We need a three-pole moulded case circuit breaker for panel builders who run 600Y/347 V boards at 50/60 Hz. It has to carry 100 A all day in 40 °C air with the terminals no more than 50 K warmer, open by itself at 135 A, and open at once at 1000 A, give or take 20%. Fault levels are 65 kA at 240 V, 35 kA at 480 V and 18 kA at 600 V. Insulation is 750 V, with 8 kV impulse.

It drops into boards that already exist: 76 mm wide, 130 high, poles 25 apart, and four M4 panel screws 25 across by 110.6 up. Keep it under 100 deep without the handle, 120 with it, and under 1.3 kg. Supply comes in at the top on M6 cable lugs or bars, 26 mm off the panel and 9.7 in from the edge. Load wires come in bare at the bottom, 2.5 to 50 mm², and the biggest must hold against a 236 N pull. Slide-in phase barriers have a 3.5 bead on a 1.7 web. Up is ON. The handle should need less than 50 N and survive 150 N. A slow hand mustn't mean a slow contact, holding the handle mustn't stop a trip, a trip must be visible, and the handle mustn't rest at OFF with a contact welded. Electricians want to test the trip by hand and fit accessories without opening the works. Life is 10,000 operations.

We'll make 100,000 a year. We're a switchgear maker with our own moulding and press shop. A mould can have one slide at most, and on the line we can afford one adjustment per pole, no hand fitting.

**Design reasoning**

**What the board leaves me**

The outline, the pole pitch and the terminal positions are fixed, so the design is about what fits in three lanes, each 25 mm wide and 130 long. The terminals take about 20 mm at each end. The 90 mm between them must hold a contact that opens far enough, something to break the arc, and something that senses current. The operating mechanism has to sit in front, because the lanes have no width to spare.

For sensing I weigh electronics against heat and magnetism. Electronics would need current transformers and their own supply in every lane, and they pay off when settings must change. Here the rating is fixed, so a heated bimetal takes the overload and a magnet takes the 1000 A.

For the contact I weigh a double break against a single one. A double break gives more arc voltage, but it doubles the tips and the arc stacks and eats the length that the trip unit wants. I take a single break, though its lower arc voltage leaves the fault levels open.

**One live lane**

Each pole gets its own housing in two halves, 21 wide, closed by three rivets. Partitions in the case alone would not do. They must be notched for the mechanism's frame and for the shaft that joins the poles, and arc gas would pass there.

Current enters a copper strip of 3 × 13 (2.6 A/mm²), folded back under the fixed tip so that a fault current pushes the arm open. The arm is 5 × 6 copper (3.3 A/mm²). It sits in an insulating rotor and swings 36° from closed to open. The nearest tip edges, 23.5 from the axis, then stand 14.5 apart. A fault can throw the arm open in its rotor before the latch has moved. The rotor turns 6° more after the tips meet, which is 27 × 0.105 = 2.8 mm at the tips. I expect play to take half of that, leaving about 1.4 for wear. The contact spring gives 33 N at 8.2 from the axis, so 33 × 8.2 / 27 = 10 N at the tips.

Ten notched steel plates, 1 thick at 2.2 pitch, split the arc into eleven. At about 30 V each that is 330 V. The gas passes a fibre screen, rises into a room of the cover and leaves through two ducts a pole in the line end, walled off from the terminals.

A 25 mm² braid joins the arm to the heater, a nickel silver strap 2.5 × 12. At 0.4 mΩ it makes 100² × 0.0004 = 4 W, which is what warms the bimetal. Its other end is the load tongue, so no joint is added there. An aluminium box lug with an M10 set screw clamps the wire on it.

**A slow hand and a fast contact**

A handle tied straight to the contacts would move them at the speed of the hand. So to close and open, the handle moves only one end of two tension springs, and their other ends pull the knee of a toggle. When the spring line crosses the upper link's pivot, the toggle snaps straight and turns all three rotors through a common shaft. It stops 1.5° past straight, with a horn on each upper link against a spacer.

The upper link does not hang on the frame but on a cradle held by a latch. When the latch goes, the cradle flies up 19°, the pivot is gone and the toggle folds, whether or not someone holds the handle. The handle then stands 10° from ON and 18° from OFF, beside an index line. Pushing it past OFF drives the cradle back under the latch. The knee passes the handle lever's pivot only after the tips part, so with a welded contact the springs should return the handle to ON.

The springs are 1.4 wire, 7.6 outside, 11.5 coils, about 13.8 N/mm. They pull 9 N each when tripped, 62 N when ON and 101 N at the snap. Closing takes about 200 N × 9.3 mm / 55 mm = 34 N at the grip.

Latch and cradle overlap by 1.25. A trip bar across all poles blocks the latch with a small steel pawl. Bimetals, magnet armatures and test button all push this one bar, so any pole opens all three. A screw in each bimetal sets its gap to the bar, and that is the one adjustment per pole.

**Making 100,000 a year**

Case halves, pole housings and rotors see arc and heat, so they are compression moulded in glass polyester with 0.6° draft. The base and main cover use their one slide for the line end, the rotor for the room between its cheeks. The front cover, window and button are flame-retardant polycarbonate, and the handle is glass-filled nylon. The window's barbs and the button's claws lie open along the pull, so they need no slide.

Links, frame plates, lever and magnet parts are stamped from mild steel and zinc plated. Cradle, latch and pawl are C45, hardened, because their edges slide under load. The pins that tie the three poles together are pultruded glass fibre, since steel ones would shorten the insulation between phases. The common shaft is steel, and the rotors sleeve it inside each pole. Screws, nuts, dowels, rivets and braids are bought.

**Order of assembly**

Tips and braids are brazed, and bimetal and core riveted to the heater. Each pole is loaded into its left half, closed, riveted and given its armature. The mechanism is built between its two side plates and set astride the middle pole. The outer poles slide on from the sides, then lugs and calibration screws go in. The whole drops into the base over the terminal nuts, and the load terminals are screwed down from the back. After calibration come main cover, button, front cover, films and window. Two pockets under the front cover take accessories, with openings to the lever and the trip bar. Handle and button stay in place with that cover off.

**Check against the brief**

- Outline 76 × 130, pole pitch 25, holes for the four panel screws at 25 × 110.6, M6 pads 26 off the panel and 9.7 in: met.
- Depth: met, 87.5 of 100 at the arch round the handle and about 104 of 120 at the handle's tip.
- Mass: about 1.1 kg of 1.3 estimated, so met on paper.
- Phase barriers: met, grooves of 3.8 with a mouth of 2, for a 3.5 bead and 1.7 web.
- 50 K at the terminals: to be tested. I estimate 41 to 48 K, which is thin. The braid is the tightest copper at 4 A/mm².
- Hold 100 A, open at 135 A: to be tested. I estimate 2.0 and 2.8 mm of bimetal travel, with the trip set near 2.3.
- 1000 A ±20%: to be tested. The armature spring holds 5.2 N × 7 mm = 36 N mm, and I estimate the magnet at 46.
- Fault levels: to be tested. At 600 V the arc's 330 V is below the 347 × 1.41 = 490 V peak, so the pole has to wait for a current zero. That comes of the single break and stays open, also at 480 V (392 V peak). The let-through must be worked out, and plates added if the case can't bear it.
- Insulation: to be tested. The lugs, 16 wide, stand 9 apart with a wall between them. The armatures' hinge pins, 20 long, come within 5, also with a partition between. As 8 kV asks for 8 in air, the path round it has to be worked out.
- Load wires: met for size, with 10.5 of height in the lug for a 9 mm wire. The pull is to be tested at the lug and its seat.
- Handle under 50 N: 34 N calculated, to be tested. At 150 N the hollow grip sees 150 × 23.5 / 106 = 33 N/mm² at its root, which nylon takes, at about 110 when damp; its ears and the lever's stops are to be tested.
- Up for ON, snap action, trip with the handle held, visible trip: met by the geometry.
- No rest at OFF with a weld: to be tested. I estimate a return torque of only about 240 N mm. Friction and the rotor's play still have to be taken off; if too little is left, the lever's pivot must move.
- Hand test and accessories: met. The button turns the trip bar 9.5°, and about 6.5° frees the latch; the pockets are 19.5 × 30 × 14.
- 10,000 operations: to be tested. I estimate a fatigue margin of only 1.2 on the main springs, because a larger coil would foul the upper links or the side plates. Wire grade and loop stress are to be settled first.
- One slide, one adjustment per pole, no hand fitting: met.
- 100,000 a year: not shown until mould cavities and press times are worked out.

One more weak spot is the arm, which has 1.3 beside it in the arc plates' notch. Play could use 0.9 of that. A tolerance sum must secure the last 0.4, or the notch grows.

design.py (build123d, millimetres) builds the pieces and their assembly, and ends with product, the parts list, where each made piece names the folder of its shop programs. Its other words: bodies: what moves as one, the first standing still; joins: how the copies of a body hold; joints: a tree, each at 0 in the pose drawn; after: joints that move first; stops: copies that meet at the end of a range; loops: pins that close a linkage; followers: pushed along until they touch; springs: their two ends; order: each copy with the way it comes from, and how far; show: about six seconds of the product at work; stands: false if it is held, hung or bolted down; mounted: what a wall, door or bench holds; set: formed after fitting; hosted: borne by the machine named in part_of; slings: cloth or cord fast to two bodies; part_of: the larger machine; yearly: how many are made in a year; spec: the ratings, loads, sizes and flows of such a product; tools: tool points with their payload. Part 1 of 2:

FILE: design.py
"""Three-pole 100 A moulded case circuit breaker, tripped.

Pieces are drawn with the breaker on its back: X across the poles, Y from the load end to the line end,
Z from the panel to the handle. Points of the mechanism are (Y, Z); angles turn about +X.
"""
from math import acos, atan2, cos, degrees, radians, sin

from build123d import *


CUT, DRAFT, PLAY = Mode.SUBTRACT, 0.6, 0.1


def turn(point, angle):
    return Vector(point).rotate(Axis.Z, angle)


def heading(way):
    return degrees(atan2(way.Y, way.X))


def elbow(a, reach_a, b, reach_b, side=-1):
    """The point at these two reaches from a and b."""
    span = (b - a).length
    opening = degrees(acos((reach_a**2 + span**2 - reach_b**2) / (2 * reach_a * span)))
    return a + turn((reach_a, 0), heading(b - a) + side * opening)


# Case
WIDTH, LENGTH, PITCH = 76, 130, 25
POLES, WALLS, SIDES = (-PITCH, 0, PITCH), (-PITCH / 2, PITCH / 2), (-1, 1)
FLOOR, SEAM, STEP_Y, STEP_Z = 2.7, 45, 28, 54
CEILING, END_FACE, DECK, BROW, NOSE, RIDGE = 64.5, 66, 67, 80, 84, 87.5
END_Y, BACK_RELIEF = 15, 2
BLOCK_Y, NOSE_Y, BROW_Y, AUX_END = 25, 42.5, 87.5, 105.5
TERMINAL_Y, PAD_Z, ACCESS_D, POCKET_W, POCKET_Y = 9.7, 26, 8.2, 17, 17
NUT_POCKET, BOLT_ROOM, SHELF_Z, SHROUD_HOLE = 5.3, 49.8, 17.7, Vector(35, 11.3)
PILOT_RELIEF, PILOT_DEPTH, VENT_Z = 4, 14, (51, 61)
GROOVE_Y, GROOVE_D, GROOVE_MOUTH = 2.8, 3.8, 2
MOUNT_D, MOUNT_SEAT, SCREW_SEAT, SCREW_HOLE, SCREW_WELL, PILOT = 4.5, 59.5, 57, 3.2, 6.2, 2.6
MOUNTS = [(x, y) for y in (TERMINAL_Y, LENGTH - TERMINAL_Y) for x in WALLS]  # M4 panel screws
LOAD_SCREWS, LINE_SCREWS = ([(x, y) for x in WALLS] for y in (16.5, LENGTH - 16.5))
NOSE_SCREWS, NOSE_SEAT = [(s * 33, 47.4) for s in SIDES], 81
BROW_SCREWS, BROW_SEAT = [(s * PITCH, 99) for s in SIDES], 76.5
AUX_WALL, TAB_Z, TAB_Y, TAB_W = 2, 57.5, 75.3, 29
BAY_X, BAY_Y, BAY_FLOOR, SIDE_RECESSES = 25.5, (56.5, 86.5), 53, (53.3, 97.7)
FILM_T, NAMEPLATE = 0.25, [(37, 90), (37, 102), (19.5, 102), (16.5, 97)]
INDEX_Y, PADLOCK_Y = 74.8, (78.5, 84)
SLOT_W, SLOT_Y, SURROUND_CORE = 13, (56, 86.4), (20.6, (51, 78))
PANE_W, PANE_EAR_W, PANE_Y, PANE_EAR_Y, PANE_T = 67.6, 72.6, (27, 41.1), 37, 2
PANE_KEYS, CLIP_Y, CLIP_Z, SEAL = (-20, 0, 20), (37.2, 40.2), 72, (32.4, 31)
BUTTON_Y, BUTTON_L, BUTTON_STROKE, BUTTON_FLANGE = 46.4, 4, 3.4, 80.5
BUTTON_SPRINGS, GUIDE_D, GUIDE_END = [(s * 13.2, BUTTON_Y) for s in SIDES], 2.6, 71
CLAW_X, CLAW_W, CLAW_Z = 18, 3, CEILING - PLAY

# Pole
POLE_W, POLE_ROOM, POLE_Y, POLE_TOP, LINK_RECESS = 21, 13.5, (38.7, 110.5), 57.5, 2
TIE_L, TIES = 71, [(53.8, 34.7), (100.4, 54)]
POLE_RIVET, POLE_RIVETS = 2.5, [(38.2, 11.5), (98, 13.6), (95.5, 53)]
ROTOR, ROTOR_R, ROTOR_W, ROTOR_GAP, HUB_D, COLLAR_D = Vector(69, 22), 15, 13, 8.4, 6, 6.6
CRANK, CRANK_ON, CRANK_OFF, SHAFT_D = 10, -27, 15, 4
WIPE, REBOUND = 6, 1.5  # the rotor's turn after the tips meet, 3 of it lost in play; the arm's turn past open
ARM_UP = CRANK_OFF - CRANK_ON - WIPE
ARM_T, ARM_Z, ARM_HUB, ARM_REACH, ARM_PIN_L, ARM_PLAY = 5, (1.5, 7.5), 4.3, 27, 16, 0.3
BLOW_OPEN, STOP_PIN, STOP_PIN_L = 30, 2.5, 12  # a fault throws the arm this far in its rotor
FIXED_TIP, MOVING_TIP = Vector(6, 7, 1.5), Vector(ARM_T, 7, 2)
CONTACT_SPRING, CONTACT_SPRING_L = Vector(-5.5, -8.2), 14.5
BRAID_W, BRAID_T, BRAID_R, LEDGE = 7.4, 4.5, 2.75, (-9, -3)
LINE_T, LINE_W, LINE_R, LINE_LOW, LINE_PLAY = 3, 13, 2.4, 8.2, 0.3
LINE_TOP, LINE_PAD, LOOP_Y, RUNNER_END = ROTOR.Y - FIXED_TIP.Z - LINE_T / 2, PAD_Z - LINE_T / 2, (88, 108.8), 104
LINE_PATH = [(RUNNER_END, LINE_TOP), (LOOP_Y[0], LINE_TOP), *[(y, LINE_LOW) for y in LOOP_Y], (LOOP_Y[1], LINE_PAD), (128, LINE_PAD)]
CHUTE_TILT, CHUTE_L, CHUTE_H, CHUTE_T = 15, 14, 24, 1.5
CHUTE = ROTOR + turn((30.5, 4.7), CHUTE_TILT)
ARC_PLATES, ARC_PITCH, ARC_T, ARC_TAB, ARC_TABS = 10, 2.2, 1, 3, 6.5
SCREEN_T, SCREEN_H, OUTLET = 1, 21.5, Vector(104, 50.5)
LIP_T, LIP_L, ROOF_T = 1.2, 5, 2.7
ROOF_PATH = [(56, 31.6), (62.4, 38), *[ROTOR + turn((y, ARM_Z[1] + LIP_T / 2), ARM_UP + REBOUND) for y in (15.7, 33)], (102, 50)]

# Trip unit
HEATER_T, HEATER_W, HEATER_R, HEATER_Y, TONGUE_W = 2.5, 12, 2, 23.5, 10
HEATER_Z, HEATER_END, WING_W, WING_Y, TERMINAL_SCREW = 4.5, 57, 16, (36, 42), 4
HEATER_PATH = [(3, PAD_Z - HEATER_T / 2), (HEATER_Y + HEATER_T / 2, PAD_Z - HEATER_T / 2),
               (HEATER_Y + HEATER_T / 2, HEATER_Z + HEATER_T / 2), (HEATER_END, HEATER_Z + HEATER_T / 2)]
STRAP_RIVET, HEATER_RIVETS = 2, [(s * 2.3, 15.25) for s in SIDES]
BIMETAL_T, ADJUSTER_D, ADJUSTER_L, ADJUSTER_Z, ADJUSTER_GAP = 1, 2, 12, 51, 0.6
IRON_T, IRON_R, CORE_X, CORE_HEEL, POLE_FACE, RESIDUAL_GAP = 2, 1, 8, Vector(25.5, 5.3), (-18.2, -7), 0.15
ARMATURE, ARMATURE_PIN, ARMATURE_SWING, ARMATURE_SPRING_Z = Vector(POLE_Y[0], 27), 2, -10, 34
ARMATURE_T, ARMATURE_R, ARMATURE_X, ARMATURE_BACK = 1.5, 0.8, 8.45, -5
CORE_PATH = [(-CORE_X, ARMATURE.X), (-CORE_X, HEATER_Y - IRON_T / 2), (CORE_X, HEATER_Y - IRON_T / 2), (CORE_X, ARMATURE.X)]
ARMATURE_PATH = [(-ARMATURE_X, 3.3), (-ARMATURE_X, ARMATURE_BACK - ARMATURE_T / 2),
                 (ARMATURE_X, ARMATURE_BACK - ARMATURE_T / 2), (ARMATURE_X, 3.3)]
RETURN_SPRING_L = 7
LUG_W, LUG_L, LUG_Z, LUG_WINDOW = 16, 14, (20.5, 47), 13
LUG_SCREW, LUG_SCREW_L, LUG_PITCH, LUG_OPEN, SLEEVE_TOP = 10, 20, 1.5, 2.5, 56.5

# Operating mechanism, latched and ON; its pivots, latch faces and ramps are greased
STEEL_T, LATCH_T, PIVOT_D, TENON_D, DOWEL_D, DOWEL_SEAT, SPACER_D = 1.5, 2, 3.5, 2.5, 3, 2.97, 5.5
LEVER, ON, TRIPPED, RESET = Vector(70.5, 42), -21.7, -12, 6.5
LEVER_TOP, LEVER_W, LEVER_R, LEVER_FOOT = 37, 13, 0.8, 2.5
ON_FLANK, OFF_FLANK = [(1.5, 1.7), (LEVER_W / 2, 26)], [(-1.5, 1.7), (-14.3, 21.5)]
SPRING_PIN, RESET_PIN = Vector(3, 32.2), Vector(-10.2, 22.5)
SHIELD_R, SHIELD_W, SHIELD_T, SHIELD_Y = 39, 15, 2.2, (-20.5, 26)
GRIP_W, GRIP_Y, GRIP_TOP, GRIP_LEAN = 12.2, 2.8, 61.5, -2
EAR = turn(RESET_PIN, TRIPPED - GRIP_LEAN)
# The knee passes the lever's pivot only after the tips have parted, so welded tips send the handle back to ON
CRADLE, LINK_PIN, KNEE = Vector(92, 64), Vector(74.8, 63.8), Vector(76.3, 45.8)
CRADLE_R, CRADLE_OVERTRAVEL, TRACK_BOW, SINK_D = 39, 1.2, 22, 3.8
LATCH, HOOK, HOOK_SLOPE, LATCH_BACK = Vector(49.5, 43), Vector(5.4, 14), 4, -3
BAR, BAR_OUT, BAR_SWING, BLADE_Y, BLADE_Z, BAR_SPRING_Z = Vector(39, 60), 6.5, 9.5, (-3.5, -1), (-14, -6), -9
FINGER, FINGER_R, FINGER_W, RAMP = Vector(7.3, 15.1), 1.2, 19.4, 30
PAWL_L, PAWL_T, PAWL_Z, PAWL_REACH = 5, 1, -0.3, LATCH.X + LATCH_BACK - BAR.X
PLATE_X, UPPER_X, LOWER_X, MAIN_SPRING_X = (POLE_W + STEEL_T) / 2, 1.85, 9.55, 6.55
LEVER_PATH = [(-PLATE_X, -LEVER_FOOT), (-PLATE_X, LEVER_TOP - STEEL_T / 2), (PLATE_X, LEVER_TOP - STEEL_T / 2), (PLATE_X, -LEVER_FOOT)]
SPACER_L = (POLE_W - LATCH_T) / 2 - PLAY
MAIN_COIL, CONTACT_COIL, ARMATURE_COIL, RETURN_COIL = (7.6, 1.4), (7.2, 1), (3.8, 0.45), (3.8, 0.35)  # outside, wire
MAIN_LOOP, MAIN_HOOKS = 5.6, (5.4, 3.8)  # to the middle of the wire: across a loop, and its reach at the knee and at the lever

# Where the mechanism stands once tripped
SHAFT = ROTOR + turn((CRANK, 0), CRANK_OFF)
UPPER_L, LOWER_L = (KNEE - LINK_PIN).length, (ROTOR + turn((CRANK, 0), CRANK_ON) - KNEE).length
KNEE_UP = elbow(CRADLE, (KNEE - CRADLE).length, SHAFT, LOWER_L)
CRADLE_UP = heading(CRADLE - KNEE_UP) - heading(CRADLE - KNEE)
LINK_PIN_UP = CRADLE + turn(LINK_PIN - CRADLE, CRADLE_UP)
LATCH_OUT = heading(elbow(LATCH, HOOK.length, CRADLE, CRADLE_R, 1) - LATCH) - heading(HOOK)
ARM_STOP = ROTOR + turn((8, ARM_Z[1] + STOP_PIN / 2), ARM_UP + BLOW_OPEN)
ANCHOR = LEVER + turn(SPRING_PIN, TRIPPED)
PULL = (ANCHOR - KNEE_UP).normalized()
MAIN_ENDS = KNEE_UP - PULL * (PIVOT_D - PLAY + MAIN_COIL[1]) / 2, ANCHOR + PULL * (DOWEL_D + MAIN_COIL[1]) / 2
MAIN_SPRING_L = (MAIN_ENDS[1] - MAIN_ENDS[0]).length
CONTACT_ENDS = [ROTOR + CONTACT_SPRING + (y, 0) for y in (0, CONTACT_SPRING_L)]
LATCH_ENDS = [BAR + turn((BLADE_Y[1] + y, BAR_SPRING_Z), BAR_OUT) for y in (0, RETURN_SPRING_L)]
ARMATURE_ENDS = [Vector(ARMATURE.X + ARMATURE_BACK + y, ARMATURE_SPRING_Z) for y in (0, RETURN_SPRING_L)]
BUTTON_ENDS = [Vector(BUTTON_Y, BUTTON_FLANGE - z) for z in (RETURN_SPRING_L, 0)]


def rounded(*corners, r=0, mode=Mode.ADD):
    """Sketches a polygon with corners of radius r; a third number gives a corner its own."""
    points, bends = [Vector(*tuple(c)[:2]) for c in corners], []
    for before, point, after, corner in zip(points[-1:] + points, points, points[1:] + points, corners):
        radius = corner[2] if isinstance(corner, tuple) and len(corner) == 3 else r
        a, b = (before - point).normalized(), (after - point).normalized()
        run, middle = radius * (a + b).length / (a - b).length, radius * (2 / (a - b).length - 1)
        bends.append([point + a * run, point + (a + b).normalized() * middle, point + b * run] if radius else [point])
    with BuildLine(mode=Mode.PRIVATE) as outline:
        for bend, following in zip(bends, bends[1:] + bends):
            if len(bend) > 1:
                ThreePointArc(*bend)
            Line(bend[-1], following[0])
    make_face(outline.edges(), mode=mode)


def drafted(sketch, amount, mode=Mode.ADD, taper=DRAFT):
    """Extrudes a sketch with draft, so that it narrows as it goes."""
    prisms = []
    for face in sketch.faces():
        way = face.normal_at() * amount
        prism = Solid.extrude(face, way)
        flanks = [f for f in prism.faces() if abs(f.normal_at().dot(way)) < 0.001]
        prisms.append(prism.draft(flanks, Plane(face.center(), z_dir=way), taper) if taper else prism)
    add(Part(prisms) if mode == Mode.INTERSECT else prisms, mode=mode)


def pad(width, ys, zs, xs=(0,), mode=Mode.ADD, r=0, taper=DRAFT):
    """Drafted pads or pockets, one at each x, that narrow from the first height to the second."""
    with BuildSketch(Plane.XY.offset(zs[0]), mode=Mode.PRIVATE) as plan:
        for x in xs:
            rounded((x - width / 2, ys[0]), (x + width / 2, ys[0]), (x + width / 2, ys[1]), (x - width / 2, ys[1]), r=r)
    drafted(plan.sketch, zs[1] - zs[0], mode, taper)


def posts(d, places, zs, mode=Mode.ADD, taper=DRAFT):
    """Drafted bosses or holes that narrow from the first height to the second."""
    with BuildSketch(Plane.XY.offset(zs[0]), mode=Mode.PRIVATE) as plan:
        discs(d, *places, mode=Mode.ADD)
    drafted(plan.sketch, zs[1] - zs[0], mode, taper)


def discs(d, *places, mode=CUT):
    with Locations(*places):
        Circle(d / 2, mode=mode)


def strip(path, t, r):
    """Sketches the section of a bent strip from its middle line."""
    with BuildLine(mode=Mode.PRIVATE) as middle:
        FilletPolyline(*path, radius=r + t / 2)
    trace(middle.line, t)


def about(middle, length):
    return middle - length / 2, middle + length / 2


def both_sides(edge):
    return [*edge, *[(-x, y) for x, y in reversed(edge)]]


def far(ys):
    """The same span at the line end."""
    return LENGTH - ys[1], LENGTH - ys[0]


def barrier_grooves(zs):
    """Keyhole grooves for phase barriers, which open out away from the seam."""
    xs = [n * PITCH / 2 for n in (-3, -1, 1, 3)]
    posts(GROOVE_D, [(x, y) for x in xs for y in (GROOVE_Y, LENGTH - GROOVE_Y)], zs, CUT, -DRAFT)
    for ys in ((-1, GROOVE_Y), far((-1, GROOVE_Y))):
        pad(GROOVE_MOUTH, ys, zs, xs, CUT, taper=-DRAFT)


def base_rooms():
    with BuildPart() as rooms:
        pad(POLE_W + 1.2, (19, POLE_Y[0]), (STEP_Z, HEATER_Z - PLAY), POLES)
        pad(POLE_W + 1.2, (ARMATURE_ENDS[0].X - 0.6, POLE_Y[1] + 0.7), (STEP_Z, FLOOR), POLES)  # its ends locate the poles
        pad(2 * PITCH, (44.4, 89.6), (STEP_Z, 30))  # the partitions are notched for the side plates
        pad(2 * PITCH, about(SHAFT.X, SHAFT_D + 3.5), (STEP_Z, 14.5))  # and for the shaft pin
        pad(POCKET_W, about(TERMINAL_Y, LUG_L + 1), (STEP_Z, LUG_Z[0]), POLES)
        pad(HEATER_W + 0.9, (TERMINAL_Y, HEATER_Y), (STEP_Z, PAD_Z - HEATER_T), POLES)
        pad(TONGUE_W + 1, (-2, TERMINAL_Y), (STEP_Z, PAD_Z), POLES)  # wire entries
        pad(POCKET_W + 1, far((-2, POCKET_Y)), (STEP_Z, PAD_Z - LINE_T), POLES, r=2)
        pad(LINE_W + 1.2, (100, POLE_Y[1] + 3.4), (STEP_Z, PAD_Z - LINE_T - LINE_R), POLES)
        pad(19.5, far((-2, 0.8)), (STEP_Z, PAD_Z - LINE_T), POLES)
        nuts = [(x, LENGTH - TERMINAL_Y) for x in POLES]
        with BuildSketch(Plane.XY.offset(PAD_Z - LINE_T), mode=Mode.PRIVATE) as hexagons:
            with Locations(*nuts):
                RegularPolygon(5.15, 6, major_radius=False)  # ISO 4032 M6
        drafted(hexagons.sketch, -NUT_POCKET)
        posts(7, nuts, (PAD_Z - LINE_T, 6))
        for places, face in ((LOAD_SCREWS, STEP_Z), (LINE_SCREWS, SEAM)):
            posts(SCREW_HOLE, places, (face, face - PILOT_RELIEF))
            posts(PILOT, places, (face - PILOT_RELIEF, face - PILOT_DEPTH))
    return rooms.part


def base_recesses():
    with BuildPart() as recesses:
        pad(9, far((-1, 2.5)), (11, 20), POLES, taper=0)
        pad(3, far((-1, 2.5)), (6, 14), [x + s * 7.5 for x in POLES for s in SIDES], taper=0)
    return recesses.part


def make_base():
    with BuildPart() as base:
        pad(WIDTH, (0, LENGTH), (STEP_Z, 0))
        barrier_grooves((STEP_Z, 0))
        pad(2 * WIDTH, (STEP_Y - PLAY, 2 * LENGTH), (STEP_Z, SEAM), mode=CUT)
        for ys in ((-1, END_Y), far((-1, END_Y))):
            pad(2 * WIDTH, ys, (0, BACK_RELIEF), mode=CUT)
        posts(7.6, MOUNTS, (BACK_RELIEF, 0))  # feet under the panel screws
        add(base_rooms(), mode=CUT)
        posts(MOUNT_D, MOUNTS, (STEP_Z, 0), CUT, -DRAFT)
        pad(POCKET_W, (2.5, POCKET_Y), (0, SHELF_Z), POLES, CUT, r=2)  # wells of the terminal screws
        posts(TERMINAL_SCREW + 0.5, [(x, TERMINAL_Y) for x in POLES], (SHELF_Z, LUG_Z[0]), CUT)
        add(base_recesses(), mode=CUT)
    return base.part


def cover_rooms():
    with BuildPart() as rooms:
        pad(POLE_W - 0.6, (21.5, 50), (SEAM, CEILING), POLES)  # trip units
        pad(POLE_W, (27.2, 40.6), (SEAM, CLIP_Z), POLES)
        pad(POLE_W, (27.2, 53), (SEAM, BROW - 3.3))
        pad(2 * PITCH, (34, 43), (SEAM, 56))  # trip bar
        pad(2 * PITCH + POLE_W + 0.6, (40, 92), (SEAM, 50))
        pad(POLE_W + 0.6, (88, OUTLET.X + 0.3), (SEAM, POLE_TOP + PLAY), POLES)  # holds the pole housings down
        pad(POLE_W + 0.6, (100, POLE_Y[1] + 0.3), (SEAM, OUTLET.Y + PLAY), POLES)
        pad(POLE_W - 2.6, (OUTLET.X - PLAY, POLE_Y[1] + 0.3), (SEAM, VENT_Z[1]), POLES)  # gas rooms over the outlets
        pad(POLE_W - 2, (93, 102), (SEAM, CEILING), POLES)
        pad(2 * PITCH, (91, 102.7), (SEAM, 56))  # tie pin
        pad(POLE_W + 5.2, (32, 53), (SEAM, CEILING))  # side plates and their rivets
        pad(POLE_W + 5.2, (86, 102.7), (SEAM, DECK))
        pad(POLE_W + 2 * STEEL_T + 0.8, (96, OUTLET.X + 0.3), (SEAM, POLE_TOP + PLAY))
        pad(POLE_W + 2 * STEEL_T + 0.8, (52, 96), (SEAM, DECK))  # its walls guide the lever
        pad(35, about(INDEX_Y, 5), (SEAM, 60))  # through these, accessories reach the lever and the trip bar
        pad(4, (48, BAY_Y[0] + 1.5), (SEAM, 58), [s * 19.5 for s in SIDES])
        posts(LUG_SCREW + 1.2, [(x, TERMINAL_Y) for x in POLES], (SEAM, SLEEVE_TOP))
        posts(12, [(x, LENGTH - TERMINAL_Y) for x in POLES], (SEAM, BOLT_ROOM))  # an ISO 4762 M6 x 16 stands up under these
        posts(MOUNT_D + PLAY, MOUNTS, (SEAM, MOUNT_SEAT))
        pad(19.5, far((-2, 0.8)), (SEAM, SEAM + 2), POLES)
    return rooms.part


def end_vents():
    low, high = VENT_Z[0] + 0.2, VENT_Z[1] - 0.2
    with BuildPart() as vents:
        pad(8.6, far((-1, 2.2)), VENT_Z, [x + s * 5 for x in POLES for s in SIDES], taper=0)
        with BuildSketch(Plane.XZ.offset(-LENGTH), mode=Mode.PRIVATE) as ducts:  # they lead the gas past the terminals
            for pole in POLES:
                for s in SIDES:
                    rounded(*[(pole + s * x, z) for x, z in ((5.2, low), (9.1, low), (9.1, 55), (7.8, 58.5), (7.8, high), (5.2, high))][::s])
        drafted(ducts.sketch, LENGTH - POLE_Y[1])
    return vents.part


def pane_outline(grow):
    for width, top in ((PANE_W, PANE_Y[1]), (PANE_EAR_W, PANE_EAR_Y)):
        with Locations((0, (PANE_Y[0] + top) / 2)):
            Rectangle(width + 2 * grow, top - PANE_Y[0] + 2 * grow)


def tab_outline(grow):
    (y0, y1), z = about(TAB_Y, TAB_W + 2 * grow), TAB_Z - grow
    rounded((y0, DECK), (y0 + 4, z, 2), (y1 - 4, z, 2), (y1, DECK))


def make_main_cover():
    with BuildPart() as cover:
        pad(WIDTH, (0, LENGTH), (SEAM, BROW))
        pad(2 * WIDTH, (NOSE_Y - 0.2, 2 * LENGTH), (BROW, DECK), mode=CUT)
        pad(2 * WIDTH, (-1, BLOCK_Y), (BROW, DECK), mode=CUT)
        chamfer(cover.edges().group_by(Axis.Z)[-1].sort_by(Axis.Y)[0], 0.6)
        for ys in ((-1, END_Y), far((-1, END_Y))):
            pad(2 * WIDTH, ys, (DECK, END_FACE), mode=CUT)
        barrier_grooves((SEAM, DECK))
        pad(2 * WIDTH, (-1, STEP_Y + 2 * PLAY), (SEAM, STEP_Z), mode=CUT)
        pad(LUG_W + 0.4, about(TERMINAL_Y, LUG_L + 0.4), (STEP_Z, LUG_Z[1] + 0.5), POLES)  # sleeves round the lug screws
        add(cover_rooms(), mode=CUT)
        add(end_vents(), mode=CUT)
        for places, depth in ((NOSE_SCREWS, 9), (BROW_SCREWS, 7.5)):
            posts(7, places, (DECK, DECK - depth - 1.8))
            posts(PILOT, places, (DECK, DECK - depth), CUT)
        pad(HEATER_W + 0.5, (POCKET_Y + 0.1, 19.2), (STEP_Z, PAD_Z + PLAY), POLES)  # tongues shut off the trip units
        pad(HEATER_W, about(POCKET_Y, 1), (STEP_Z, LUG_Z[1] + 0.5), POLES)  # webs from tongue to sleeve
        # terminal ends
        access = [(x, y) for x in POLES for y in (TERMINAL_Y, LENGTH - TERMINAL_Y)]
        posts(ACCESS_D, access, (END_FACE, SEAM), CUT)
        posts(ACCESS_D + 1.3, access, (END_FACE, END_FACE - 1), CUT, 50)
        posts(PILOT, [(s * SHROUD_HOLE.X, y) for s in SIDES for y in (SHROUD_HOLE.Y, LENGTH - SHROUD_HOLE.Y)], (END_FACE, END_FACE - 7), CUT)
        posts(7.2, MOUNTS, (DECK, MOUNT_SEAT), CUT)
        posts(SCREW_WELL, LOAD_SCREWS + LINE_SCREWS, (DECK, SCREW_SEAT), CUT)
        for ys in ((TERMINAL_Y, POCKET_Y), far((TERMINAL_Y, POCKET_Y))):
            pad(4, ys, (DECK, MOUNT_SEAT), WALLS, CUT)
        posts(SCREW_HOLE, LOAD_SCREWS + LINE_SCREWS, (SEAM, SCREW_SEAT), CUT, -DRAFT)
        # accessory pockets with their wire outlets, and the side recesses
        pad(19.5, BAY_Y, (DECK, BAY_FLOOR), [s * BAY_X for s in SIDES], CUT, r=1)
        with BuildSketch(*[Plane.YZ.offset(s * WIDTH / 2) for s in SIDES]):
            tab_outline(PLAY)
        extrude(amount=4, both=True, mode=CUT)
        pad(8, about(TAB_Y, 17), (DECK, BAY_FLOOR), [s * WIDTH / 2 for s in SIDES], CUT)
        for y in SIDE_RECESSES:
            pad(3.2, about(y, 3), (DECK, TAB_Z + 1), [s * WIDTH / 2 for s in SIDES], CUT)
        posts(5, BUTTON_SPRINGS, (DECK, BUTTON_ENDS[0].Y))  # they guide and stop the button
        posts(GUIDE_D + PLAY, BUTTON_SPRINGS, (BUTTON_ENDS[0].Y, GUIDE_END - BUTTON_STROKE), CUT)
        pad(2.2, about(BUTTON_Y, CLAW_W + 0.5), (DECK, CEILING), [s * (CLAW_X - 0.7) for s in SIDES], CUT)
        # seat of the window, with its keys and sealing post
        with BuildSketch(Plane.XY.offset(BROW)):
            pane_outline(PLAY)
        extrude(amount=-PANE_T, mode=CUT)
        for y in PANE_Y:
            pad(4.8, about(y, 1.8), (BROW - PANE_T, BROW), PANE_KEYS)
        pad(4, about(SEAL[1], 2.4), (BROW - PANE_T, BROW + 1), SEAL[:1], r=0.6)
        pad(1.8, (BLOCK_Y - 1, PANE_Y[0]), (BROW, BROW - PANE_T), SEAL[:1], CUT)
        pad(8, (BLOCK_Y - 1, PANE_Y[0] - 0.9), (BROW, BROW - 1), mode=CUT)
        pad(2, (CLIP_Y[0] - 0.2, CLIP_Y[1] + 0.2), (BROW, CLIP_Z), [s * (PANE_W / 2 - 0.75) for s in SIDES], CUT)
    return cover.part


def shield_room():
    with BuildPart() as room:
        with BuildSketch(Plane.YZ):
            discs(2 * SHIELD_R + 0.6, LEVER, mode=Mode.ADD)
        extrude(amount=SHIELD_W / 2 + 1.1, both=True)
        pad(SHIELD_W + 2.4, PADLOCK_Y, (DECK, NOSE - 1))  # notches for a padlock clip
        pad(FINGER_W + 1.2, about(NOSE_Y, 4), (DECK, BROW - 1.5))  # for the trip bar's finger
    return room.part


def aux_openings():
    with BuildPart() as openings:
        with BuildSketch(Plane.YZ):
            rounded((SLOT_Y[0], RIDGE + 1), (SLOT_Y[0] + 2.2, 74), (SLOT_Y[1] - 0.2, 74), (SLOT_Y[1], RIDGE + 1))
        extrude(amount=SLOT_W, both=True)
        pad(SLOT_W + 0.2, (0, LENGTH), (RIDGE + 1, DECK), mode=Mode.INTERSECT)
        pad(SLOT_W + 0.2, about(BUTTON_Y, BUTTON_L + 0.5), (RIDGE, NOSE - AUX_WALL))
        posts(SCREW_WELL, NOSE_SCREWS, (NOSE, NOSE_SEAT))
        posts(SCREW_WELL, BROW_SCREWS, (NOSE, BROW_SEAT))
    return openings.part


def make_auxiliary_cover():
    with BuildPart() as cover:
        with BuildSketch(Plane.YZ):  # arched handle surround with sloping flanks
            with BuildLine():
                ThreePointArc((NOSE_Y + 0.2, NOSE + 0.8), (LENGTH / 2, RIDGE), (BROW_Y - 0.2, NOSE + 0.8))
                Polyline((BROW_Y - 0.2, NOSE + 0.8), (BROW_Y, NOSE), (NOSE_Y + 0.2, NOSE), (NOSE_Y + 0.2, NOSE + 0.8))
            make_face()
        extrude(amount=PITCH / 2, both=True)
        pad(PITCH, (0, LENGTH), (NOSE, RIDGE + 1), mode=Mode.INTERSECT, taper=45)
        pad(WIDTH - 0.2, (NOSE_Y, AUX_END), (DECK, NOSE), r=0.8)
        pad(2 * WIDTH, (BROW_Y, LENGTH), (NOSE, BROW), mode=CUT, taper=5)
        with BuildSketch(Plane.XY.offset(BROW)):  # recess of the nameplate
            rounded(*both_sides(NAMEPLATE))
        extrude(amount=-2 * FILM_T, mode=CUT)
        for end, face in ((AUX_END, BROW), (BROW_Y, NOSE)):
            pad(WIDTH - 0.2 - 2 * AUX_WALL, (NOSE_Y + 1.4, end - AUX_WALL), (DECK, face - AUX_WALL), mode=CUT)
        pad(*SURROUND_CORE, (NOSE - AUX_WALL, NOSE), mode=CUT)
        pad(SHIELD_W + 1.6, (SLOT_Y[0] - 1, BROW_Y), (NOSE, 74))  # collar of the handle slot
        pad(3, (BROW_SCREWS[0][1], AUX_END - 1), (BROW - 1, DECK), [x for x, _ in BROW_SCREWS])
        add(shield_room(), mode=CUT)
        for places, face, seat in ((NOSE_SCREWS, NOSE, NOSE_SEAT), (BROW_SCREWS, BROW, BROW_SEAT)):
            posts(9, places, (face - 1, seat - AUX_WALL))
            posts(7.6, places, (seat, DECK))
            posts(SCREW_HOLE, places, (seat, DECK), CUT, -DRAFT)
        add(aux_openings(), mode=CUT)
        pad(PITCH, about(INDEX_Y, 1.2), (RIDGE, RIDGE - 0.8), mode=CUT)  # index of the tripped position
        with BuildPart():  # side tabs
            with BuildSketch(Plane.YZ):
                tab_outline(0)
            extrude(amount=WIDTH / 2, both=True)
            pad(AUX_WALL, (0, LENGTH), (DECK, TAB_Z), [s * (WIDTH - 0.2 - AUX_WALL) / 2 for s in SIDES], Mode.INTERSECT)
    return cover.part


def make_window():
    with BuildPart() as window:
        with BuildSketch(Plane.XY.offset(BROW)):
            pane_outline(0)
            with Locations(*[(x, y) for x in PANE_KEYS for y in PANE_Y]):
                Rectangle(5.2, 2.2, mode=CUT)
            with Locations(SEAL):
                RectangleRounded(4.4, 2.8, 0.6, mode=CUT)
        extrude(amount=-PANE_T)
        with BuildSketch(Plane.XY.offset(BROW - PANE_T)):
            pane_outline(-1.5)
        extrude(amount=0.4, mode=CUT)
        pad(3, (SEAL[1] + 1.8, PANE_EAR_Y - 0.2), (BROW, BROW + 1), [SEAL[0] - 0.2])  # finger lug
        with BuildPart():  # clips
            with BuildSketch(Plane.XZ):
                x = PANE_W / 2
                rounded((x - PLAY, BROW - 1), (x - 1.3, BROW - 1), (x - 1.1, CLIP_Z - 2), (x - PLAY, CLIP_Z - 2),
                        (x + 0.5, CLIP_Z - 0.6), (x + 0.5, CLIP_Z - PLAY), (x + PLAY, CLIP_Z - PLAY), (x, BROW - PANE_T))
                mirror(about=Plane.YZ)
            extrude(amount=-NOSE_Y)
            pad(WIDTH, CLIP_Y, (BROW - 1, DECK), mode=Mode.INTERSECT)
    return window.part


def make_nameplate():
    with BuildPart() as plate:
        with BuildSketch():
            rounded(*both_sides(NAMEPLATE))
            offset(amount=-0.2, kind=Kind.INTERSECTION)
            discs(SCREW_WELL + 1, *BROW_SCREWS)
        extrude(amount=FILM_T)
    return plate.part


def make_fascia():  # the film under the window
    with BuildPart() as fascia:
        with BuildSketch():
            pane_outline(-1.6)
            with Locations((SEAL[0], PANE_Y[0])):
                Rectangle(5, 11.5, mode=CUT)
        extrude(amount=FILM_T)
    return fascia.part


def bridge_corner(side, z):
    """A corner of the lever's bridge, as the handle sees it."""
    return turn((side * (LEVER_W + PLAY) / 2, z), TRIPPED - GRIP_LEAN)


def handle_core():
    low, high = (bridge_corner(s, LEVER_TOP) for s in SIDES)
    heel = bridge_corner(-1, LEVER_TOP - STEEL_T).X
    with BuildPart() as core:
        with BuildSketch(Plane.YZ):
            rounded((heel, 30), (high.X, 30), high, low, (heel, low.Y))
        extrude(amount=SHIELD_W, both=True)
        pad(GRIP_W - 3.2, about(GRIP_Y, 4.5), (LEVER_TOP - 1, GRIP_TOP - 4), r=1.4, taper=3)
    return core.part


def make_handle(drilled=True):
    with BuildPart() as handle:
        for z, width, thick in ((SHIELD_R - 1, GRIP_W, 7.8), (GRIP_TOP, GRIP_W - 0.6, 5.2)):
            with BuildSketch(Plane((0, GRIP_Y, z))):
                RectangleRounded(width, thick, 0.8)
        loft()
        fillet(handle.edges().group_by(Axis.Z)[-1], 0.5)
        pad(9.4, about(GRIP_Y, 2.8), (GRIP_TOP, GRIP_TOP - 0.3), mode=CUT)
        with BuildSketch(Plane.YZ):
            Circle(SHIELD_R)
            Circle(SHIELD_R - SHIELD_T, mode=CUT)
            rounded(*[(y, 0) for y in SHIELD_Y], *[(y, GRIP_TOP) for y in reversed(SHIELD_Y)], mode=Mode.INTERSECT)
        extrude(amount=SHIELD_W / 2, both=True)
        for side in SIDES:  # saddle
            corner = bridge_corner(side, LEVER_TOP)
            pad(SHIELD_W - 1, about(corner.X + side * 1.1, 2.6), (corner.Y, corner.Y - 3.2))
        pad(2, about(EAR.X, 7.6), (SHIELD_R - 1.5, EAR.Y - 3.6), [s * 4 for s in SIDES])  # ears, pinned to the lever
        add(handle_core(), mode=CUT)
        if drilled:
            with BuildSketch(Plane.YZ):
                discs(DOWEL_D + 2 * PLAY, EAR, mode=Mode.ADD)
            extrude(amount=SHIELD_W, both=True, mode=CUT)
    return handle.part


def make_trip_button():
    touch, top = BAR + FINGER + turn((FINGER_R, 0), RAMP), NOSE - AUX_WALL
    y0, y1 = about(BUTTON_Y, BUTTON_L)
    with BuildPart() as button:
        pad(SLOT_W - 0.3, (y0, y1), (top, NOSE + 1.4))
        pad(2 * CLAW_X, (y0, y1), (top, BUTTON_FLANGE), taper=0)  # flange and guide pins
        posts(GUIDE_D, BUTTON_SPRINGS, (BUTTON_FLANGE, GUIDE_END))
        with BuildPart():  # a ramp on each side of the handle's shield
            with BuildSketch(Plane.YZ):
                low, high = touch + turn((0, -0.8), RAMP), touch + turn((0, 5.7), RAMP)
                rounded(low, (y1 - PLAY, low.Y), (y1, high.Y), high)
            extrude(amount=CLAW_X, both=True)
            pad(1.8, (0, LENGTH), (top, DECK), [s * (FINGER_W / 2 - 0.8) for s in SIDES], Mode.INTERSECT)
        with BuildPart():  # claws keep it in the main cover
            with BuildSketch(Plane.XZ):
                rounded(*[(CLAW_X + x, z) for x, z in ((0, top), (-1.3, top), (-1, CLAW_Z - 2.4), (0, CLAW_Z - 2.4),
                                                       (0.9, CLAW_Z - 0.5), (0.9, CLAW_Z), (0.2, CLAW_Z))])
                mirror(about=Plane.YZ)
            extrude(amount=-LENGTH)
            pad(WIDTH, about(BUTTON_Y, CLAW_W), (top, SEAM), mode=Mode.INTERSECT)
    return button.part


def roof_lip(grow):
    """The right half's lip, which laps under the left half's roof."""
    with BuildSketch(Plane.YZ, mode=Mode.PRIVATE) as lip:
        strip(ROOF_PATH, LIP_T + 2 * grow, 1 - grow)
        discs(LIP_T + 0.2 + 2 * grow, ROOF_PATH[0], ROOF_PATH[-1], mode=Mode.ADD)
    return lip.sketch


def pole_rooms(side):
    deep, bed = POLE_ROOM / 2, LINE_TOP + LINE_PLAY - 0.07
    y, z = CHUTE_L / 2 + 0.2, CHUTE_H / 2 + 0.2
    z0, z1 = about(HEATER_Z + HEATER_T / 2, HEATER_T + 0.4)
    with BuildPart() as rooms:
        with BuildSketch(Plane.YZ, mode=Mode.PRIVATE) as chamber:  # rotor and arc chamber; only the tip and its runner lie bare
            discs(2 * ROTOR_R + 0.8, ROTOR, mode=Mode.ADD)
            rounded((ROTOR.X, 21.8), (89.5, 21.8), (89.5, LINE_TOP), (RUNNER_END + 0.5, LINE_TOP), (RUNNER_END + 0.5, 23), (108.6, 28),
                    (108.6, 46), (109.4, 53), (OUTLET.X + 1, 53), *reversed(ROOF_PATH))
            strip([(RUNNER_END + 0.5, bed), (LOOP_Y[0], bed), *LINE_PATH[2:]], LINE_T + 2 * LINE_PLAY, LINE_R - LINE_PLAY)
            rounded((LOOP_Y[1], 8.5), (112, 8.5), (112, LINE_PAD), (LOOP_Y[1], 22))
        drafted(chamber.sketch, deep)
        with BuildSketch(Plane.YZ, mode=Mode.PRIVATE) as chute_seat:
            rounded(*[CHUTE + turn(p, CHUTE_TILT) for p in ((-y, -z), (y, -z), (y, z - SCREEN_H - 0.4), (y + SCREEN_T + PLAY, z - SCREEN_H - 0.4),
                                                           (y + SCREEN_T + PLAY, z), (-y, z))])
        drafted(chute_seat.sketch, deep + CHUTE_T + PLAY)
        with BuildSketch(Plane.YZ, mode=Mode.PRIVATE) as braid_room:
            rounded((41.2, 6), (HEATER_END - 1, 6), (HEATER_END - 1, 9.5), (64, 9.5), (64, 30), (41.2, 30, 7))
        drafted(braid_room.sketch, BRAID_W / 2 + 1)
        for (y0, y1), width in (((HEATER_Y, HEATER_END), HEATER_W), (WING_Y, WING_W)):  # the slot that holds the heater
            with BuildSketch(Plane.YZ, mode=Mode.PRIVATE) as slot:
                rounded((y0 - 0.2, z0), (y1 + 0.2, z0), (y1 + 0.2, z1), (y0 - 0.2, z1))
            drafted(slot.sketch, width / 2 + 0.25)
        with BuildSketch(Plane.XZ.offset(-ARMATURE_ENDS[1].X)):
            discs(ARMATURE_COIL[0] + 0.4, (0, ARMATURE_SPRING_Z), mode=Mode.ADD)
        extrude(amount=RETURN_SPRING_L)
        with BuildSketch(Plane.YZ):  # blind journal: it shuts in the live arm pin
            discs(HUB_D, ROTOR, mode=Mode.ADD)
        extrude(amount=POLE_W / 2 - 1.7)
        if side < 0:
            drafted(roof_lip(PLAY), LIP_L + 0.2)
    return rooms.part


def make_pole_housing(side=1):
    half, toe = POLE_W / 2, ARMATURE_ENDS[0].X  # the armature rests against its toe
    roof = [ROTOR + turn((y, ARM_Z[1] + ROOF_T), ARM_UP + REBOUND) for y in (36.6, 16.4)]
    with BuildPart() as housing:
        with BuildSketch(Plane.YZ, mode=Mode.PRIVATE) as outline:
            rounded((toe, FLOOR), (POLE_Y[1], FLOOR), (POLE_Y[1], OUTLET.Y), OUTLET, (OUTLET.X, POLE_TOP), (94, POLE_TOP), *roof,
                    (61, roof[1].Y), (58, 38.4), (POLE_Y[0], 38.4), (POLE_Y[0], 17), (toe, 14.5))
            discs(3 * ARMATURE_PIN, ARMATURE, mode=Mode.ADD)
        drafted(outline.sketch, half)
        add(pole_rooms(side), mode=CUT)
        if side > 0:
            for reach in (-LIP_L, POLE_ROOM / 2 + 0.5):
                drafted(roof_lip(0), reach)
        with BuildSketch(Plane.YZ.offset(half)):  # the lower link and the rivet heads lie in the outer face
            rounded((62, 46), (64, 34), (70, 28), (70, 12.5, 3), (84, 12.5, 3), (84, 37), (80, 48))
            discs(HUB_D + 2.5, ROTOR)
            discs(2 * POLE_RIVET, *POLE_RIVETS, mode=Mode.ADD)
        extrude(amount=-LINK_RECESS, mode=CUT)
        with BuildSketch(Plane.YZ.offset(ARMATURE_X - ARMATURE_T / 2 - 2 * PLAY)):  # room for the armature's ear
            with Locations(ARMATURE + Vector(0, 4)):
                Rectangle(9, 18)
        extrude(amount=half, mode=CUT)
        with BuildSketch(Plane.YZ, mode=Mode.PRIVATE) as bores:
            discs(DOWEL_D + 2 * PLAY, *TIES, mode=Mode.ADD)
            discs(POLE_RIVET + 2 * PLAY, *POLE_RIVETS, mode=Mode.ADD)
            discs(ARMATURE_PIN + 2 * PLAY, ARMATURE, mode=Mode.ADD)
        drafted(bores.sketch, half, CUT, -DRAFT)
        with BuildSketch(Plane.YZ):
            with BuildLine(mode=Mode.PRIVATE):  # the slot's upper end stops the opening rotor
                swing = CenterArc(ROTOR, CRANK, CRANK_ON, CRANK_OFF - CRANK_ON - degrees(0.3 / CRANK))
            SlotArc(swing, COLLAR_D + 0.6)
        extrude(amount=half, mode=CUT)
        if side < 0:
            mirror(about=Plane.YZ, mode=Mode.REPLACE)
    return housing.part


def rotor_gap():
    """The room between the cheeks. The bridge across it insulates the shaft pin, seats the spring and lifts the arm."""
    seat, out = CONTACT_SPRING.X + CONTACT_SPRING_L, ROTOR_R + 1
    with BuildPart() as gap:
        with BuildSketch(Plane.XZ.offset(-out), mode=Mode.PRIVATE) as section:
            Rectangle(ROTOR_GAP - 0.3, 2 * out)
        drafted(section.sketch, 4 * ROTOR_R, taper=-DRAFT)
        with BuildSketch(Plane.YZ):
            rounded(turn((3, ARM_Z[0] - PLAY), ARM_UP), (4, -ARM_HUB), (seat, -ARM_HUB - PLAY), (seat, -2 * out), (out, -2 * out), (out, 0),
                    turn((out + 6, ARM_Z[0] + 0.05), ARM_UP))
            Circle(ARM_HUB + 0.3, mode=CUT)
        extrude(amount=ROTOR_W, both=True, mode=CUT)
        with BuildSketch(Plane.XZ.offset(-ARM_HUB - 1), mode=Mode.PRIVATE) as pads:  # they centre the arm in the arc plates' notch
            with GridLocations(ARM_T + ARM_PLAY + HUB_D, 0, 2, 1):
                Rectangle(HUB_D, HUB_D)
        drafted(pads.sketch, ARM_HUB + 1 + HUB_D / 2, CUT)
    return gap.part


def make_rotor(reamed=True):
    with BuildPart() as rotor:
        with BuildSketch(Plane.YZ, mode=Mode.PRIVATE) as rim:
            Circle(ROTOR_R)
            discs(STOP_PIN + PLAY, ARM_STOP - ROTOR)
        for side in SIDES:
            drafted(rim.sketch, side * ROTOR_W / 2)
        with BuildSketch(Plane.YZ):  # journals, and collars that sleeve the shaft pin through the housing's walls
            Circle(HUB_D / 2 - PLAY)
            discs(COLLAR_D, SHAFT - ROTOR, mode=Mode.ADD)
        extrude(amount=POLE_W / 2 - LINK_RECESS, both=True)
        with BuildSketch(Plane.YZ, mode=Mode.PRIVATE) as bores:
            for d, place in ((DOWEL_D, (0, 0)), (SHAFT_D, SHAFT - ROTOR)):
                discs(d + PLAY / 2 if reamed else d - 0.6, place, mode=Mode.ADD)
        for side in SIDES:
            drafted(bores.sketch, side * POLE_W / 2, CUT, 0 if reamed else -DRAFT)
        add(rotor_gap(), mode=CUT)
        with BuildSketch(Plane.XZ.offset(-CONTACT_SPRING.X - CONTACT_SPRING_L)):
            discs(4.7, (0, CONTACT_SPRING.Y), mode=Mode.ADD)
        extrude(amount=3)
    return rotor.part


def make_moving_arm(drilled=True):  # 5 x 6 copper, with seats for tip, braid and spring
    (low, top), (heel, toe), seat = ARM_Z, about(ARM_REACH, MOVING_TIP.Y + PLAY), CONTACT_SPRING.X
    tail = [(seat - 4, -11.3), (seat - 1, -13.3), (seat + 1.3, -13.6), (seat + 1.3, -12.6), (seat, -12.2), (seat, -ARM_HUB + 0.3), (0, -ARM_HUB + 0.3)]
    with BuildPart() as arm:
        with BuildSketch(Plane.YZ):
            rounded((0, low, 0), (heel - 1, low), (heel, MOVING_TIP.Z), (toe + 0.3, MOVING_TIP.Z), (toe + 0.3, top, 2.5), (LEDGE[1], top),
                    (LEDGE[1], top - BRAID_T), (LEDGE[0] - 0.5, top - BRAID_T), *[turn(p, -ARM_UP) for p in tail], r=0.5)
            Circle(ARM_HUB)
            if drilled:
                discs(DOWEL_D + PLAY / 2, (0, 0))
        extrude(amount=ARM_T / 2, both=True)
    return arm.part


def make_contact_tip(size):
    with BuildPart() as tip:
        pad(size.X, about(0, size.Y), (0, size.Z), r=0.5, taper=0)
    return tip.part


def make_line_conductor():  # 3 x 13 copper, folded back so that a fault current blows the arm open; its end is the arc runner
    with BuildPart() as conductor:
        with BuildSketch(Plane.YZ):
            strip(LINE_PATH, LINE_T, LINE_R)
        extrude(amount=LINE_W / 2, both=True)
        posts(6.4, [(0, LENGTH - TERMINAL_Y)], (0, PAD_Z), CUT, 0)  # pad for a cable lug M6
    return conductor.part


def make_braid():  # 25 mm2, with slack for the arm's swing
    low = HEATER_Z + HEATER_T + BRAID_T / 2
    on_arm = [ROTOR + turn((y, ARM_Z[1] - BRAID_T / 2), ARM_UP) for y in (LEDGE[1] - 0.5, LEDGE[0] - 3.5)]
    with BuildPart() as braid:
        with BuildSketch(Plane.YZ):
            strip([*on_arm, (44, 25), (44, low), (HEATER_END - 1.5, low)], BRAID_T, BRAID_R)
        extrude(amount=BRAID_W / 2, both=True)
    return braid.part


def make_heater_strap(tapped=True):  # 0.4 milliohm, 4 W at 100 A; its tongue is the load terminal
    with BuildPart() as heater:
        with BuildSketch(Plane.YZ):
            strip(HEATER_PATH, HEATER_T, HEATER_R)
        extrude(amount=WING_W / 2, both=True)
        with BuildSketch():
            rounded(*both_sides([(TONGUE_W / 2, 0), (TONGUE_W / 2, POCKET_Y), (HEATER_W / 2, POCKET_Y + 1), (HEATER_W / 2, HEATER_END)]))
            rounded(*both_sides([(WING_W / 2, y) for y in WING_Y]), r=1)
            if tapped:
                discs(TERMINAL_SCREW, (0, TERMINAL_Y))
        extrude(amount=PAD_Z, mode=Mode.INTERSECT)
        with BuildSketch(Plane.XZ):
            discs(STRAP_RIVET + PLAY, *HEATER_RIVETS, mode=Mode.ADD)
        extrude(amount=-LENGTH, mode=CUT)
    return heater.part


def make_bimetal():  # TB 20110 strip: bends 2.4 toward the trip bar at 100 K and trips at 2.3
    with BuildPart() as bimetal:
        with BuildSketch(Plane.XZ):
            edge = [(5.5, 10.5), (5.5, 21), (4.2, ADJUSTER_Z + 4.2)]
            rounded(*both_sides(edge), r=1)
            discs(STRAP_RIVET + PLAY, *HEATER_RIVETS)
            discs(ADJUSTER_D, (0, ADJUSTER_Z))
        extrude(amount=-BIMETAL_T)
        with BuildSketch(Plane.XZ.offset(-BIMETAL_T)):  # drawn collar, M2
            discs(ADJUSTER_D + BIMETAL_T, (0, ADJUSTER_Z), mode=Mode.ADD)
            discs(ADJUSTER_D, (0, ADJUSTER_Z))
        extrude(amount=-0.65)
    return bimetal.part


def make_magnet_core():  # overcomes the armature's spring at 1000 A; its wide back carries the stray flux too
    with BuildPart() as core:
        with BuildSketch():
            strip(CORE_PATH, IRON_T, IRON_R)
        extrude(amount=SEAM)
        with BuildSketch(Plane.YZ):
            low, high = (ARMATURE + turn((ARMATURE_BACK - ARMATURE_T - RESIDUAL_GAP, z), ARMATURE_SWING) for z in POLE_FACE)
            rounded((20, CORE_HEEL.Y), CORE_HEEL, low, high, (20, high.Y), r=0.6)
        extrude(amount=POLE_W, both=True, mode=Mode.INTERSECT)
        with BuildSketch(Plane.XZ):
            discs(STRAP_RIVET + PLAY, *HEATER_RIVETS, mode=Mode.ADD)
        extrude(amount=-LENGTH, mode=CUT)
    return core.part

def make_armature():  # hinged on the pole housing, so that no flux passes the air gap by
    flat, wing = ARMATURE_X - ARMATURE_T / 2 - ARMATURE_R, CORE_X + IRON_T / 2
    with BuildPart() as armature:
        with BuildSketch():
            strip(ARMATURE_PATH, ARMATURE_T, ARMATURE_R)
        extrude(amount=3.3, both=True)
        with BuildSketch(Plane.XZ.offset(-ARMATURE_BACK)):
            edge = [*[(wing, z) for z in POLE_FACE], (flat, POLE_FACE[1]), (flat, 9), (3, 13), (3, 20.8)]
            rounded(*both_sides(edge), r=0.8)
        extrude(amount=ARMATURE_T)
        with BuildSketch(Plane.YZ):
            Circle((ARMATURE_PIN + PLAY) / 2)
        extrude(amount=POLE_W, both=True, mode=CUT)
    return armature.part


def make_arc_plate():
    x, y = POLE_ROOM / 2 - 0.05, CHUTE_L / 2 - 0.5
    with BuildPart() as plate:
        with BuildSketch():
            rounded((-x, -y), (x, -y), (x, y), (-x, y), r=0.6)
            with GridLocations(0, ARC_TABS, 1, 2):
                RectangleRounded(POLE_ROOM + 2 * CHUTE_T, ARC_TAB, 0.5)
            rounded((-4, -y - 1), (4, -y - 1), (3.8, 1.7), (0, 3.2), (-3.8, 1.7), r=0.6, mode=CUT)
        extrude(amount=ARC_T / 2, both=True)
    return plate.part


def make_chute_wall():
    with BuildPart() as wall:
        with BuildSketch(Plane.YZ):
            RectangleRounded(CHUTE_L, CHUTE_H, 1)
            with GridLocations(ARC_TABS, ARC_PITCH, 2, ARC_PLATES):
                Rectangle(ARC_TAB - 0.08, ARC_T, mode=CUT)  # tight on the tabs
        extrude(amount=CHUTE_T / 2, both=True)
    return wall.part


def make_vent_screen():
    with BuildPart() as screen:
        with BuildSketch(Plane.XZ):
            RectangleRounded(POLE_ROOM + 2 * CHUTE_T, SCREEN_H, 0.5)
            with GridLocations(0, 6, 1, 3):
                SlotOverall(10, 3, mode=CUT)
        extrude(amount=SCREEN_T / 2, both=True)
    return screen.part


def make_lug():  # box lug for 2.5 to 50 mm2
    with BuildPart() as lug:
        with BuildSketch(Plane.XZ):
            with Locations((0, sum(LUG_Z) / 2)):
                RectangleRounded(LUG_W, LUG_Z[1] - LUG_Z[0], 1)
            with Locations((0, PAD_Z - HEATER_T + LUG_WINDOW / 2)):
                RectangleRounded(TONGUE_W + 1, LUG_WINDOW, 0.5, mode=CUT)
        extrude(amount=LUG_L / 2, both=True)
        posts(LUG_SCREW, [(0, 0)], (PAD_Z, LUG_Z[1]), CUT, 0)  # M10
        posts(TERMINAL_SCREW + 0.5, [(0, 0)], (LUG_Z[0], PAD_Z), CUT, 0)
    return lug.part


def make_side_plate():
    with BuildPart() as plate:
        with BuildSketch(Plane.YZ):
            rest, thrown = BAR.X + BLADE_Y[0], [BAR + turn((BLADE_Y[1], z), BAR_SWING) for z in (-4, -13)]  # stops of the trip bar
            rounded((45, 40.5), (51.5, 30.5), (89, 30.5), (89, 45.5), (103.8, 47), (103.8, 55, 2), (94.5, 68, 3),
                    (80, 68), (60, 60), (52, 63.8), (32.5, 63.8, 3), (32.5, 50), (rest, 50), (rest, thrown[0].Y), *thrown, (45, 46), r=0.8)
            flanks = [LEVER + turn(p, ON) for p in reversed(ON_FLANK)] + [LEVER + turn(p, RESET) for p in OFF_FLANK]  # stops of the lever
            rounded(*flanks, flanks[-1] + Vector(-5, 10), flanks[0] + Vector(2, 5), mode=CUT)
            discs(2 * (LEVER_FOOT + PLAY), LEVER)
            discs(TENON_D, CRADLE, LATCH, BAR)
            discs(DOWEL_D + PLAY, *TIES)
        extrude(amount=STEEL_T / 2, both=True)
    return plate.part


def make_lever(drilled=True):
    y = LEVER_W / 2
    with BuildPart() as lever:
        with BuildSketch(Plane.XZ):
            strip(LEVER_PATH, STEEL_T, LEVER_R)
        extrude(amount=2 * LEVER_W, both=True)
        with BuildSketch(Plane.YZ):
            rounded(*ON_FLANK, (y, LEVER_TOP + 1), (-y, LEVER_TOP + 1), (-y, 29, 1), (OFF_FLANK[1][0], 25.5, 2), *reversed(OFF_FLANK))
            Circle(LEVER_FOOT)
            if drilled:
                discs(DOWEL_SEAT, SPRING_PIN, RESET_PIN)
        extrude(amount=POLE_W, both=True, mode=Mode.INTERSECT)
    return lever.part


def make_cradle():
    first, last = (turn(LEVER + turn(RESET_PIN, lever) - CRADLE, -cradle) for lever, cradle in ((TRIPPED, CRADLE_UP), (RESET, CRADLE_OVERTRAVEL)))
    chord, half, pin, bow = heading(last - first), (last - first).length / 2, DOWEL_D / 2, radians(TRACK_BOW)
    hollow = (first + last) / 2 + turn((0, (half * sin(bow) + pin) / cos(bow)), chord)
    track = [first + turn((-1.5, pin), chord + TRACK_BOW), (hollow.X, hollow.Y, half / sin(bow) + pin),  # steep at its end, to push the lever back
             *[last + turn(p, chord - TRACK_BOW) for p in ((1.2, pin), (0.2, pin + 2.4))]]
    hook = LATCH + HOOK - CRADLE
    nose = [hook + turn(p, HOOK_SLOPE) for p in ((1.1, 2), (0.9, 0), (-5, 0))]
    with BuildPart() as cradle:
        with BuildSketch(Plane.YZ):
            rounded((4.7, -4.7, 4.4), (4.7, 4.7, 4.6), (-3.5, 4.7, 3), (-7.5, 1.8, 3), (-14, 1.8, 1), (-15.7, 3.5, 3.6), (-21, 3.5, 3.6), (-20, -6.5, 1.5),
                    *track, *nose, (-42, -21.5), (-30.5, -21.5), (-30.5, -11.9, 2), (-22, -13.2, 4), (-14, -8.5, 4), r=0.7)
            Circle(CRADLE_R, mode=Mode.INTERSECT)  # the rim holds the latch out until reset
            discs(PIVOT_D, (0, 0), LINK_PIN - CRADLE)
        extrude(amount=LATCH_T / 2, both=True)
    return cradle.part


def make_upper_link(side=0):  # its horn meets the cradle's spacer just past dead centre
    stop = turn(CRADLE - LINK_PIN, -heading(KNEE - LINK_PIN)) + (SPACER_D / 2, 0.9)
    with BuildPart() as link:
        with BuildSketch(Plane.YZ):
            SlotCenterPoint((UPPER_L / 2, 0), (0, 0), 7.2)
            rounded((stop.X, 0, 0), (14, 0, 0), stop + Vector(1.5, 0), stop, r=0.8)
            discs(TENON_D, (0, 0))
            discs(PIVOT_D, (UPPER_L, 0))
        extrude(amount=STEEL_T / 2, both=True)
        if side:
            with Locations(Plane((side * STEEL_T / 2, 0, 0), z_dir=(side, 0, 0))):
                CounterSinkHole(TENON_D / 2, SINK_D / 2, counter_sink_angle=90)
    return link.part


def make_lower_link():
    with BuildPart() as link:
        with BuildSketch(Plane.YZ):
            rounded((-2.9, -2.8, 2.8), (LOWER_L + 4.1, -4.2), (LOWER_L + 4.1, 4.2), (-2.9, 2.8, 2.8), r=3.9)
            discs(TENON_D, (0, 0))
            discs(SHAFT_D + PLAY, (LOWER_L, 0))
        extrude(amount=STEEL_T / 2, both=True)
    return link.part


def make_latch():  # the cradle cams it open as soon as the pawl lifts off its back
    pawl = BAR + turn((PAWL_REACH, PAWL_Z), BAR_OUT) - LATCH  # its top runs under the lifted pawl
    seat, throat = turn(LATCH_ENDS[1] - LATCH, -LATCH_OUT), HOOK - turn((1.7, 0), HOOK_SLOPE)
    with BuildPart() as latch:
        with BuildSketch(Plane.YZ):
            rounded((seat.X + 0.2, 0), (2.8, 0), (throat.X, throat.Y, 0.4), HOOK, (3, pawl.Y, 1), turn(pawl, -LATCH_OUT - 1), (LATCH_BACK, pawl.Y))
            Circle(4.3)
            with Locations(seat):
                RectangleRounded(4, 2, 0.6)
            discs(PIVOT_D, (0, 0))
        extrude(amount=LATCH_T / 2, both=True)
    return latch.part


def make_pawl():
    with BuildPart() as pawl:
        with BuildSketch(Plane.XY.offset(PAWL_Z)):
            with Locations((0, PAWL_REACH - PAWL_L / 2)):
                RectangleRounded(PAWL_L, PAWL_L, 0.5)
            discs(1.2, (0, PAWL_REACH - 2.9))  # keys it in the trip bar
        extrude(amount=PAWL_T)
    return pawl.part
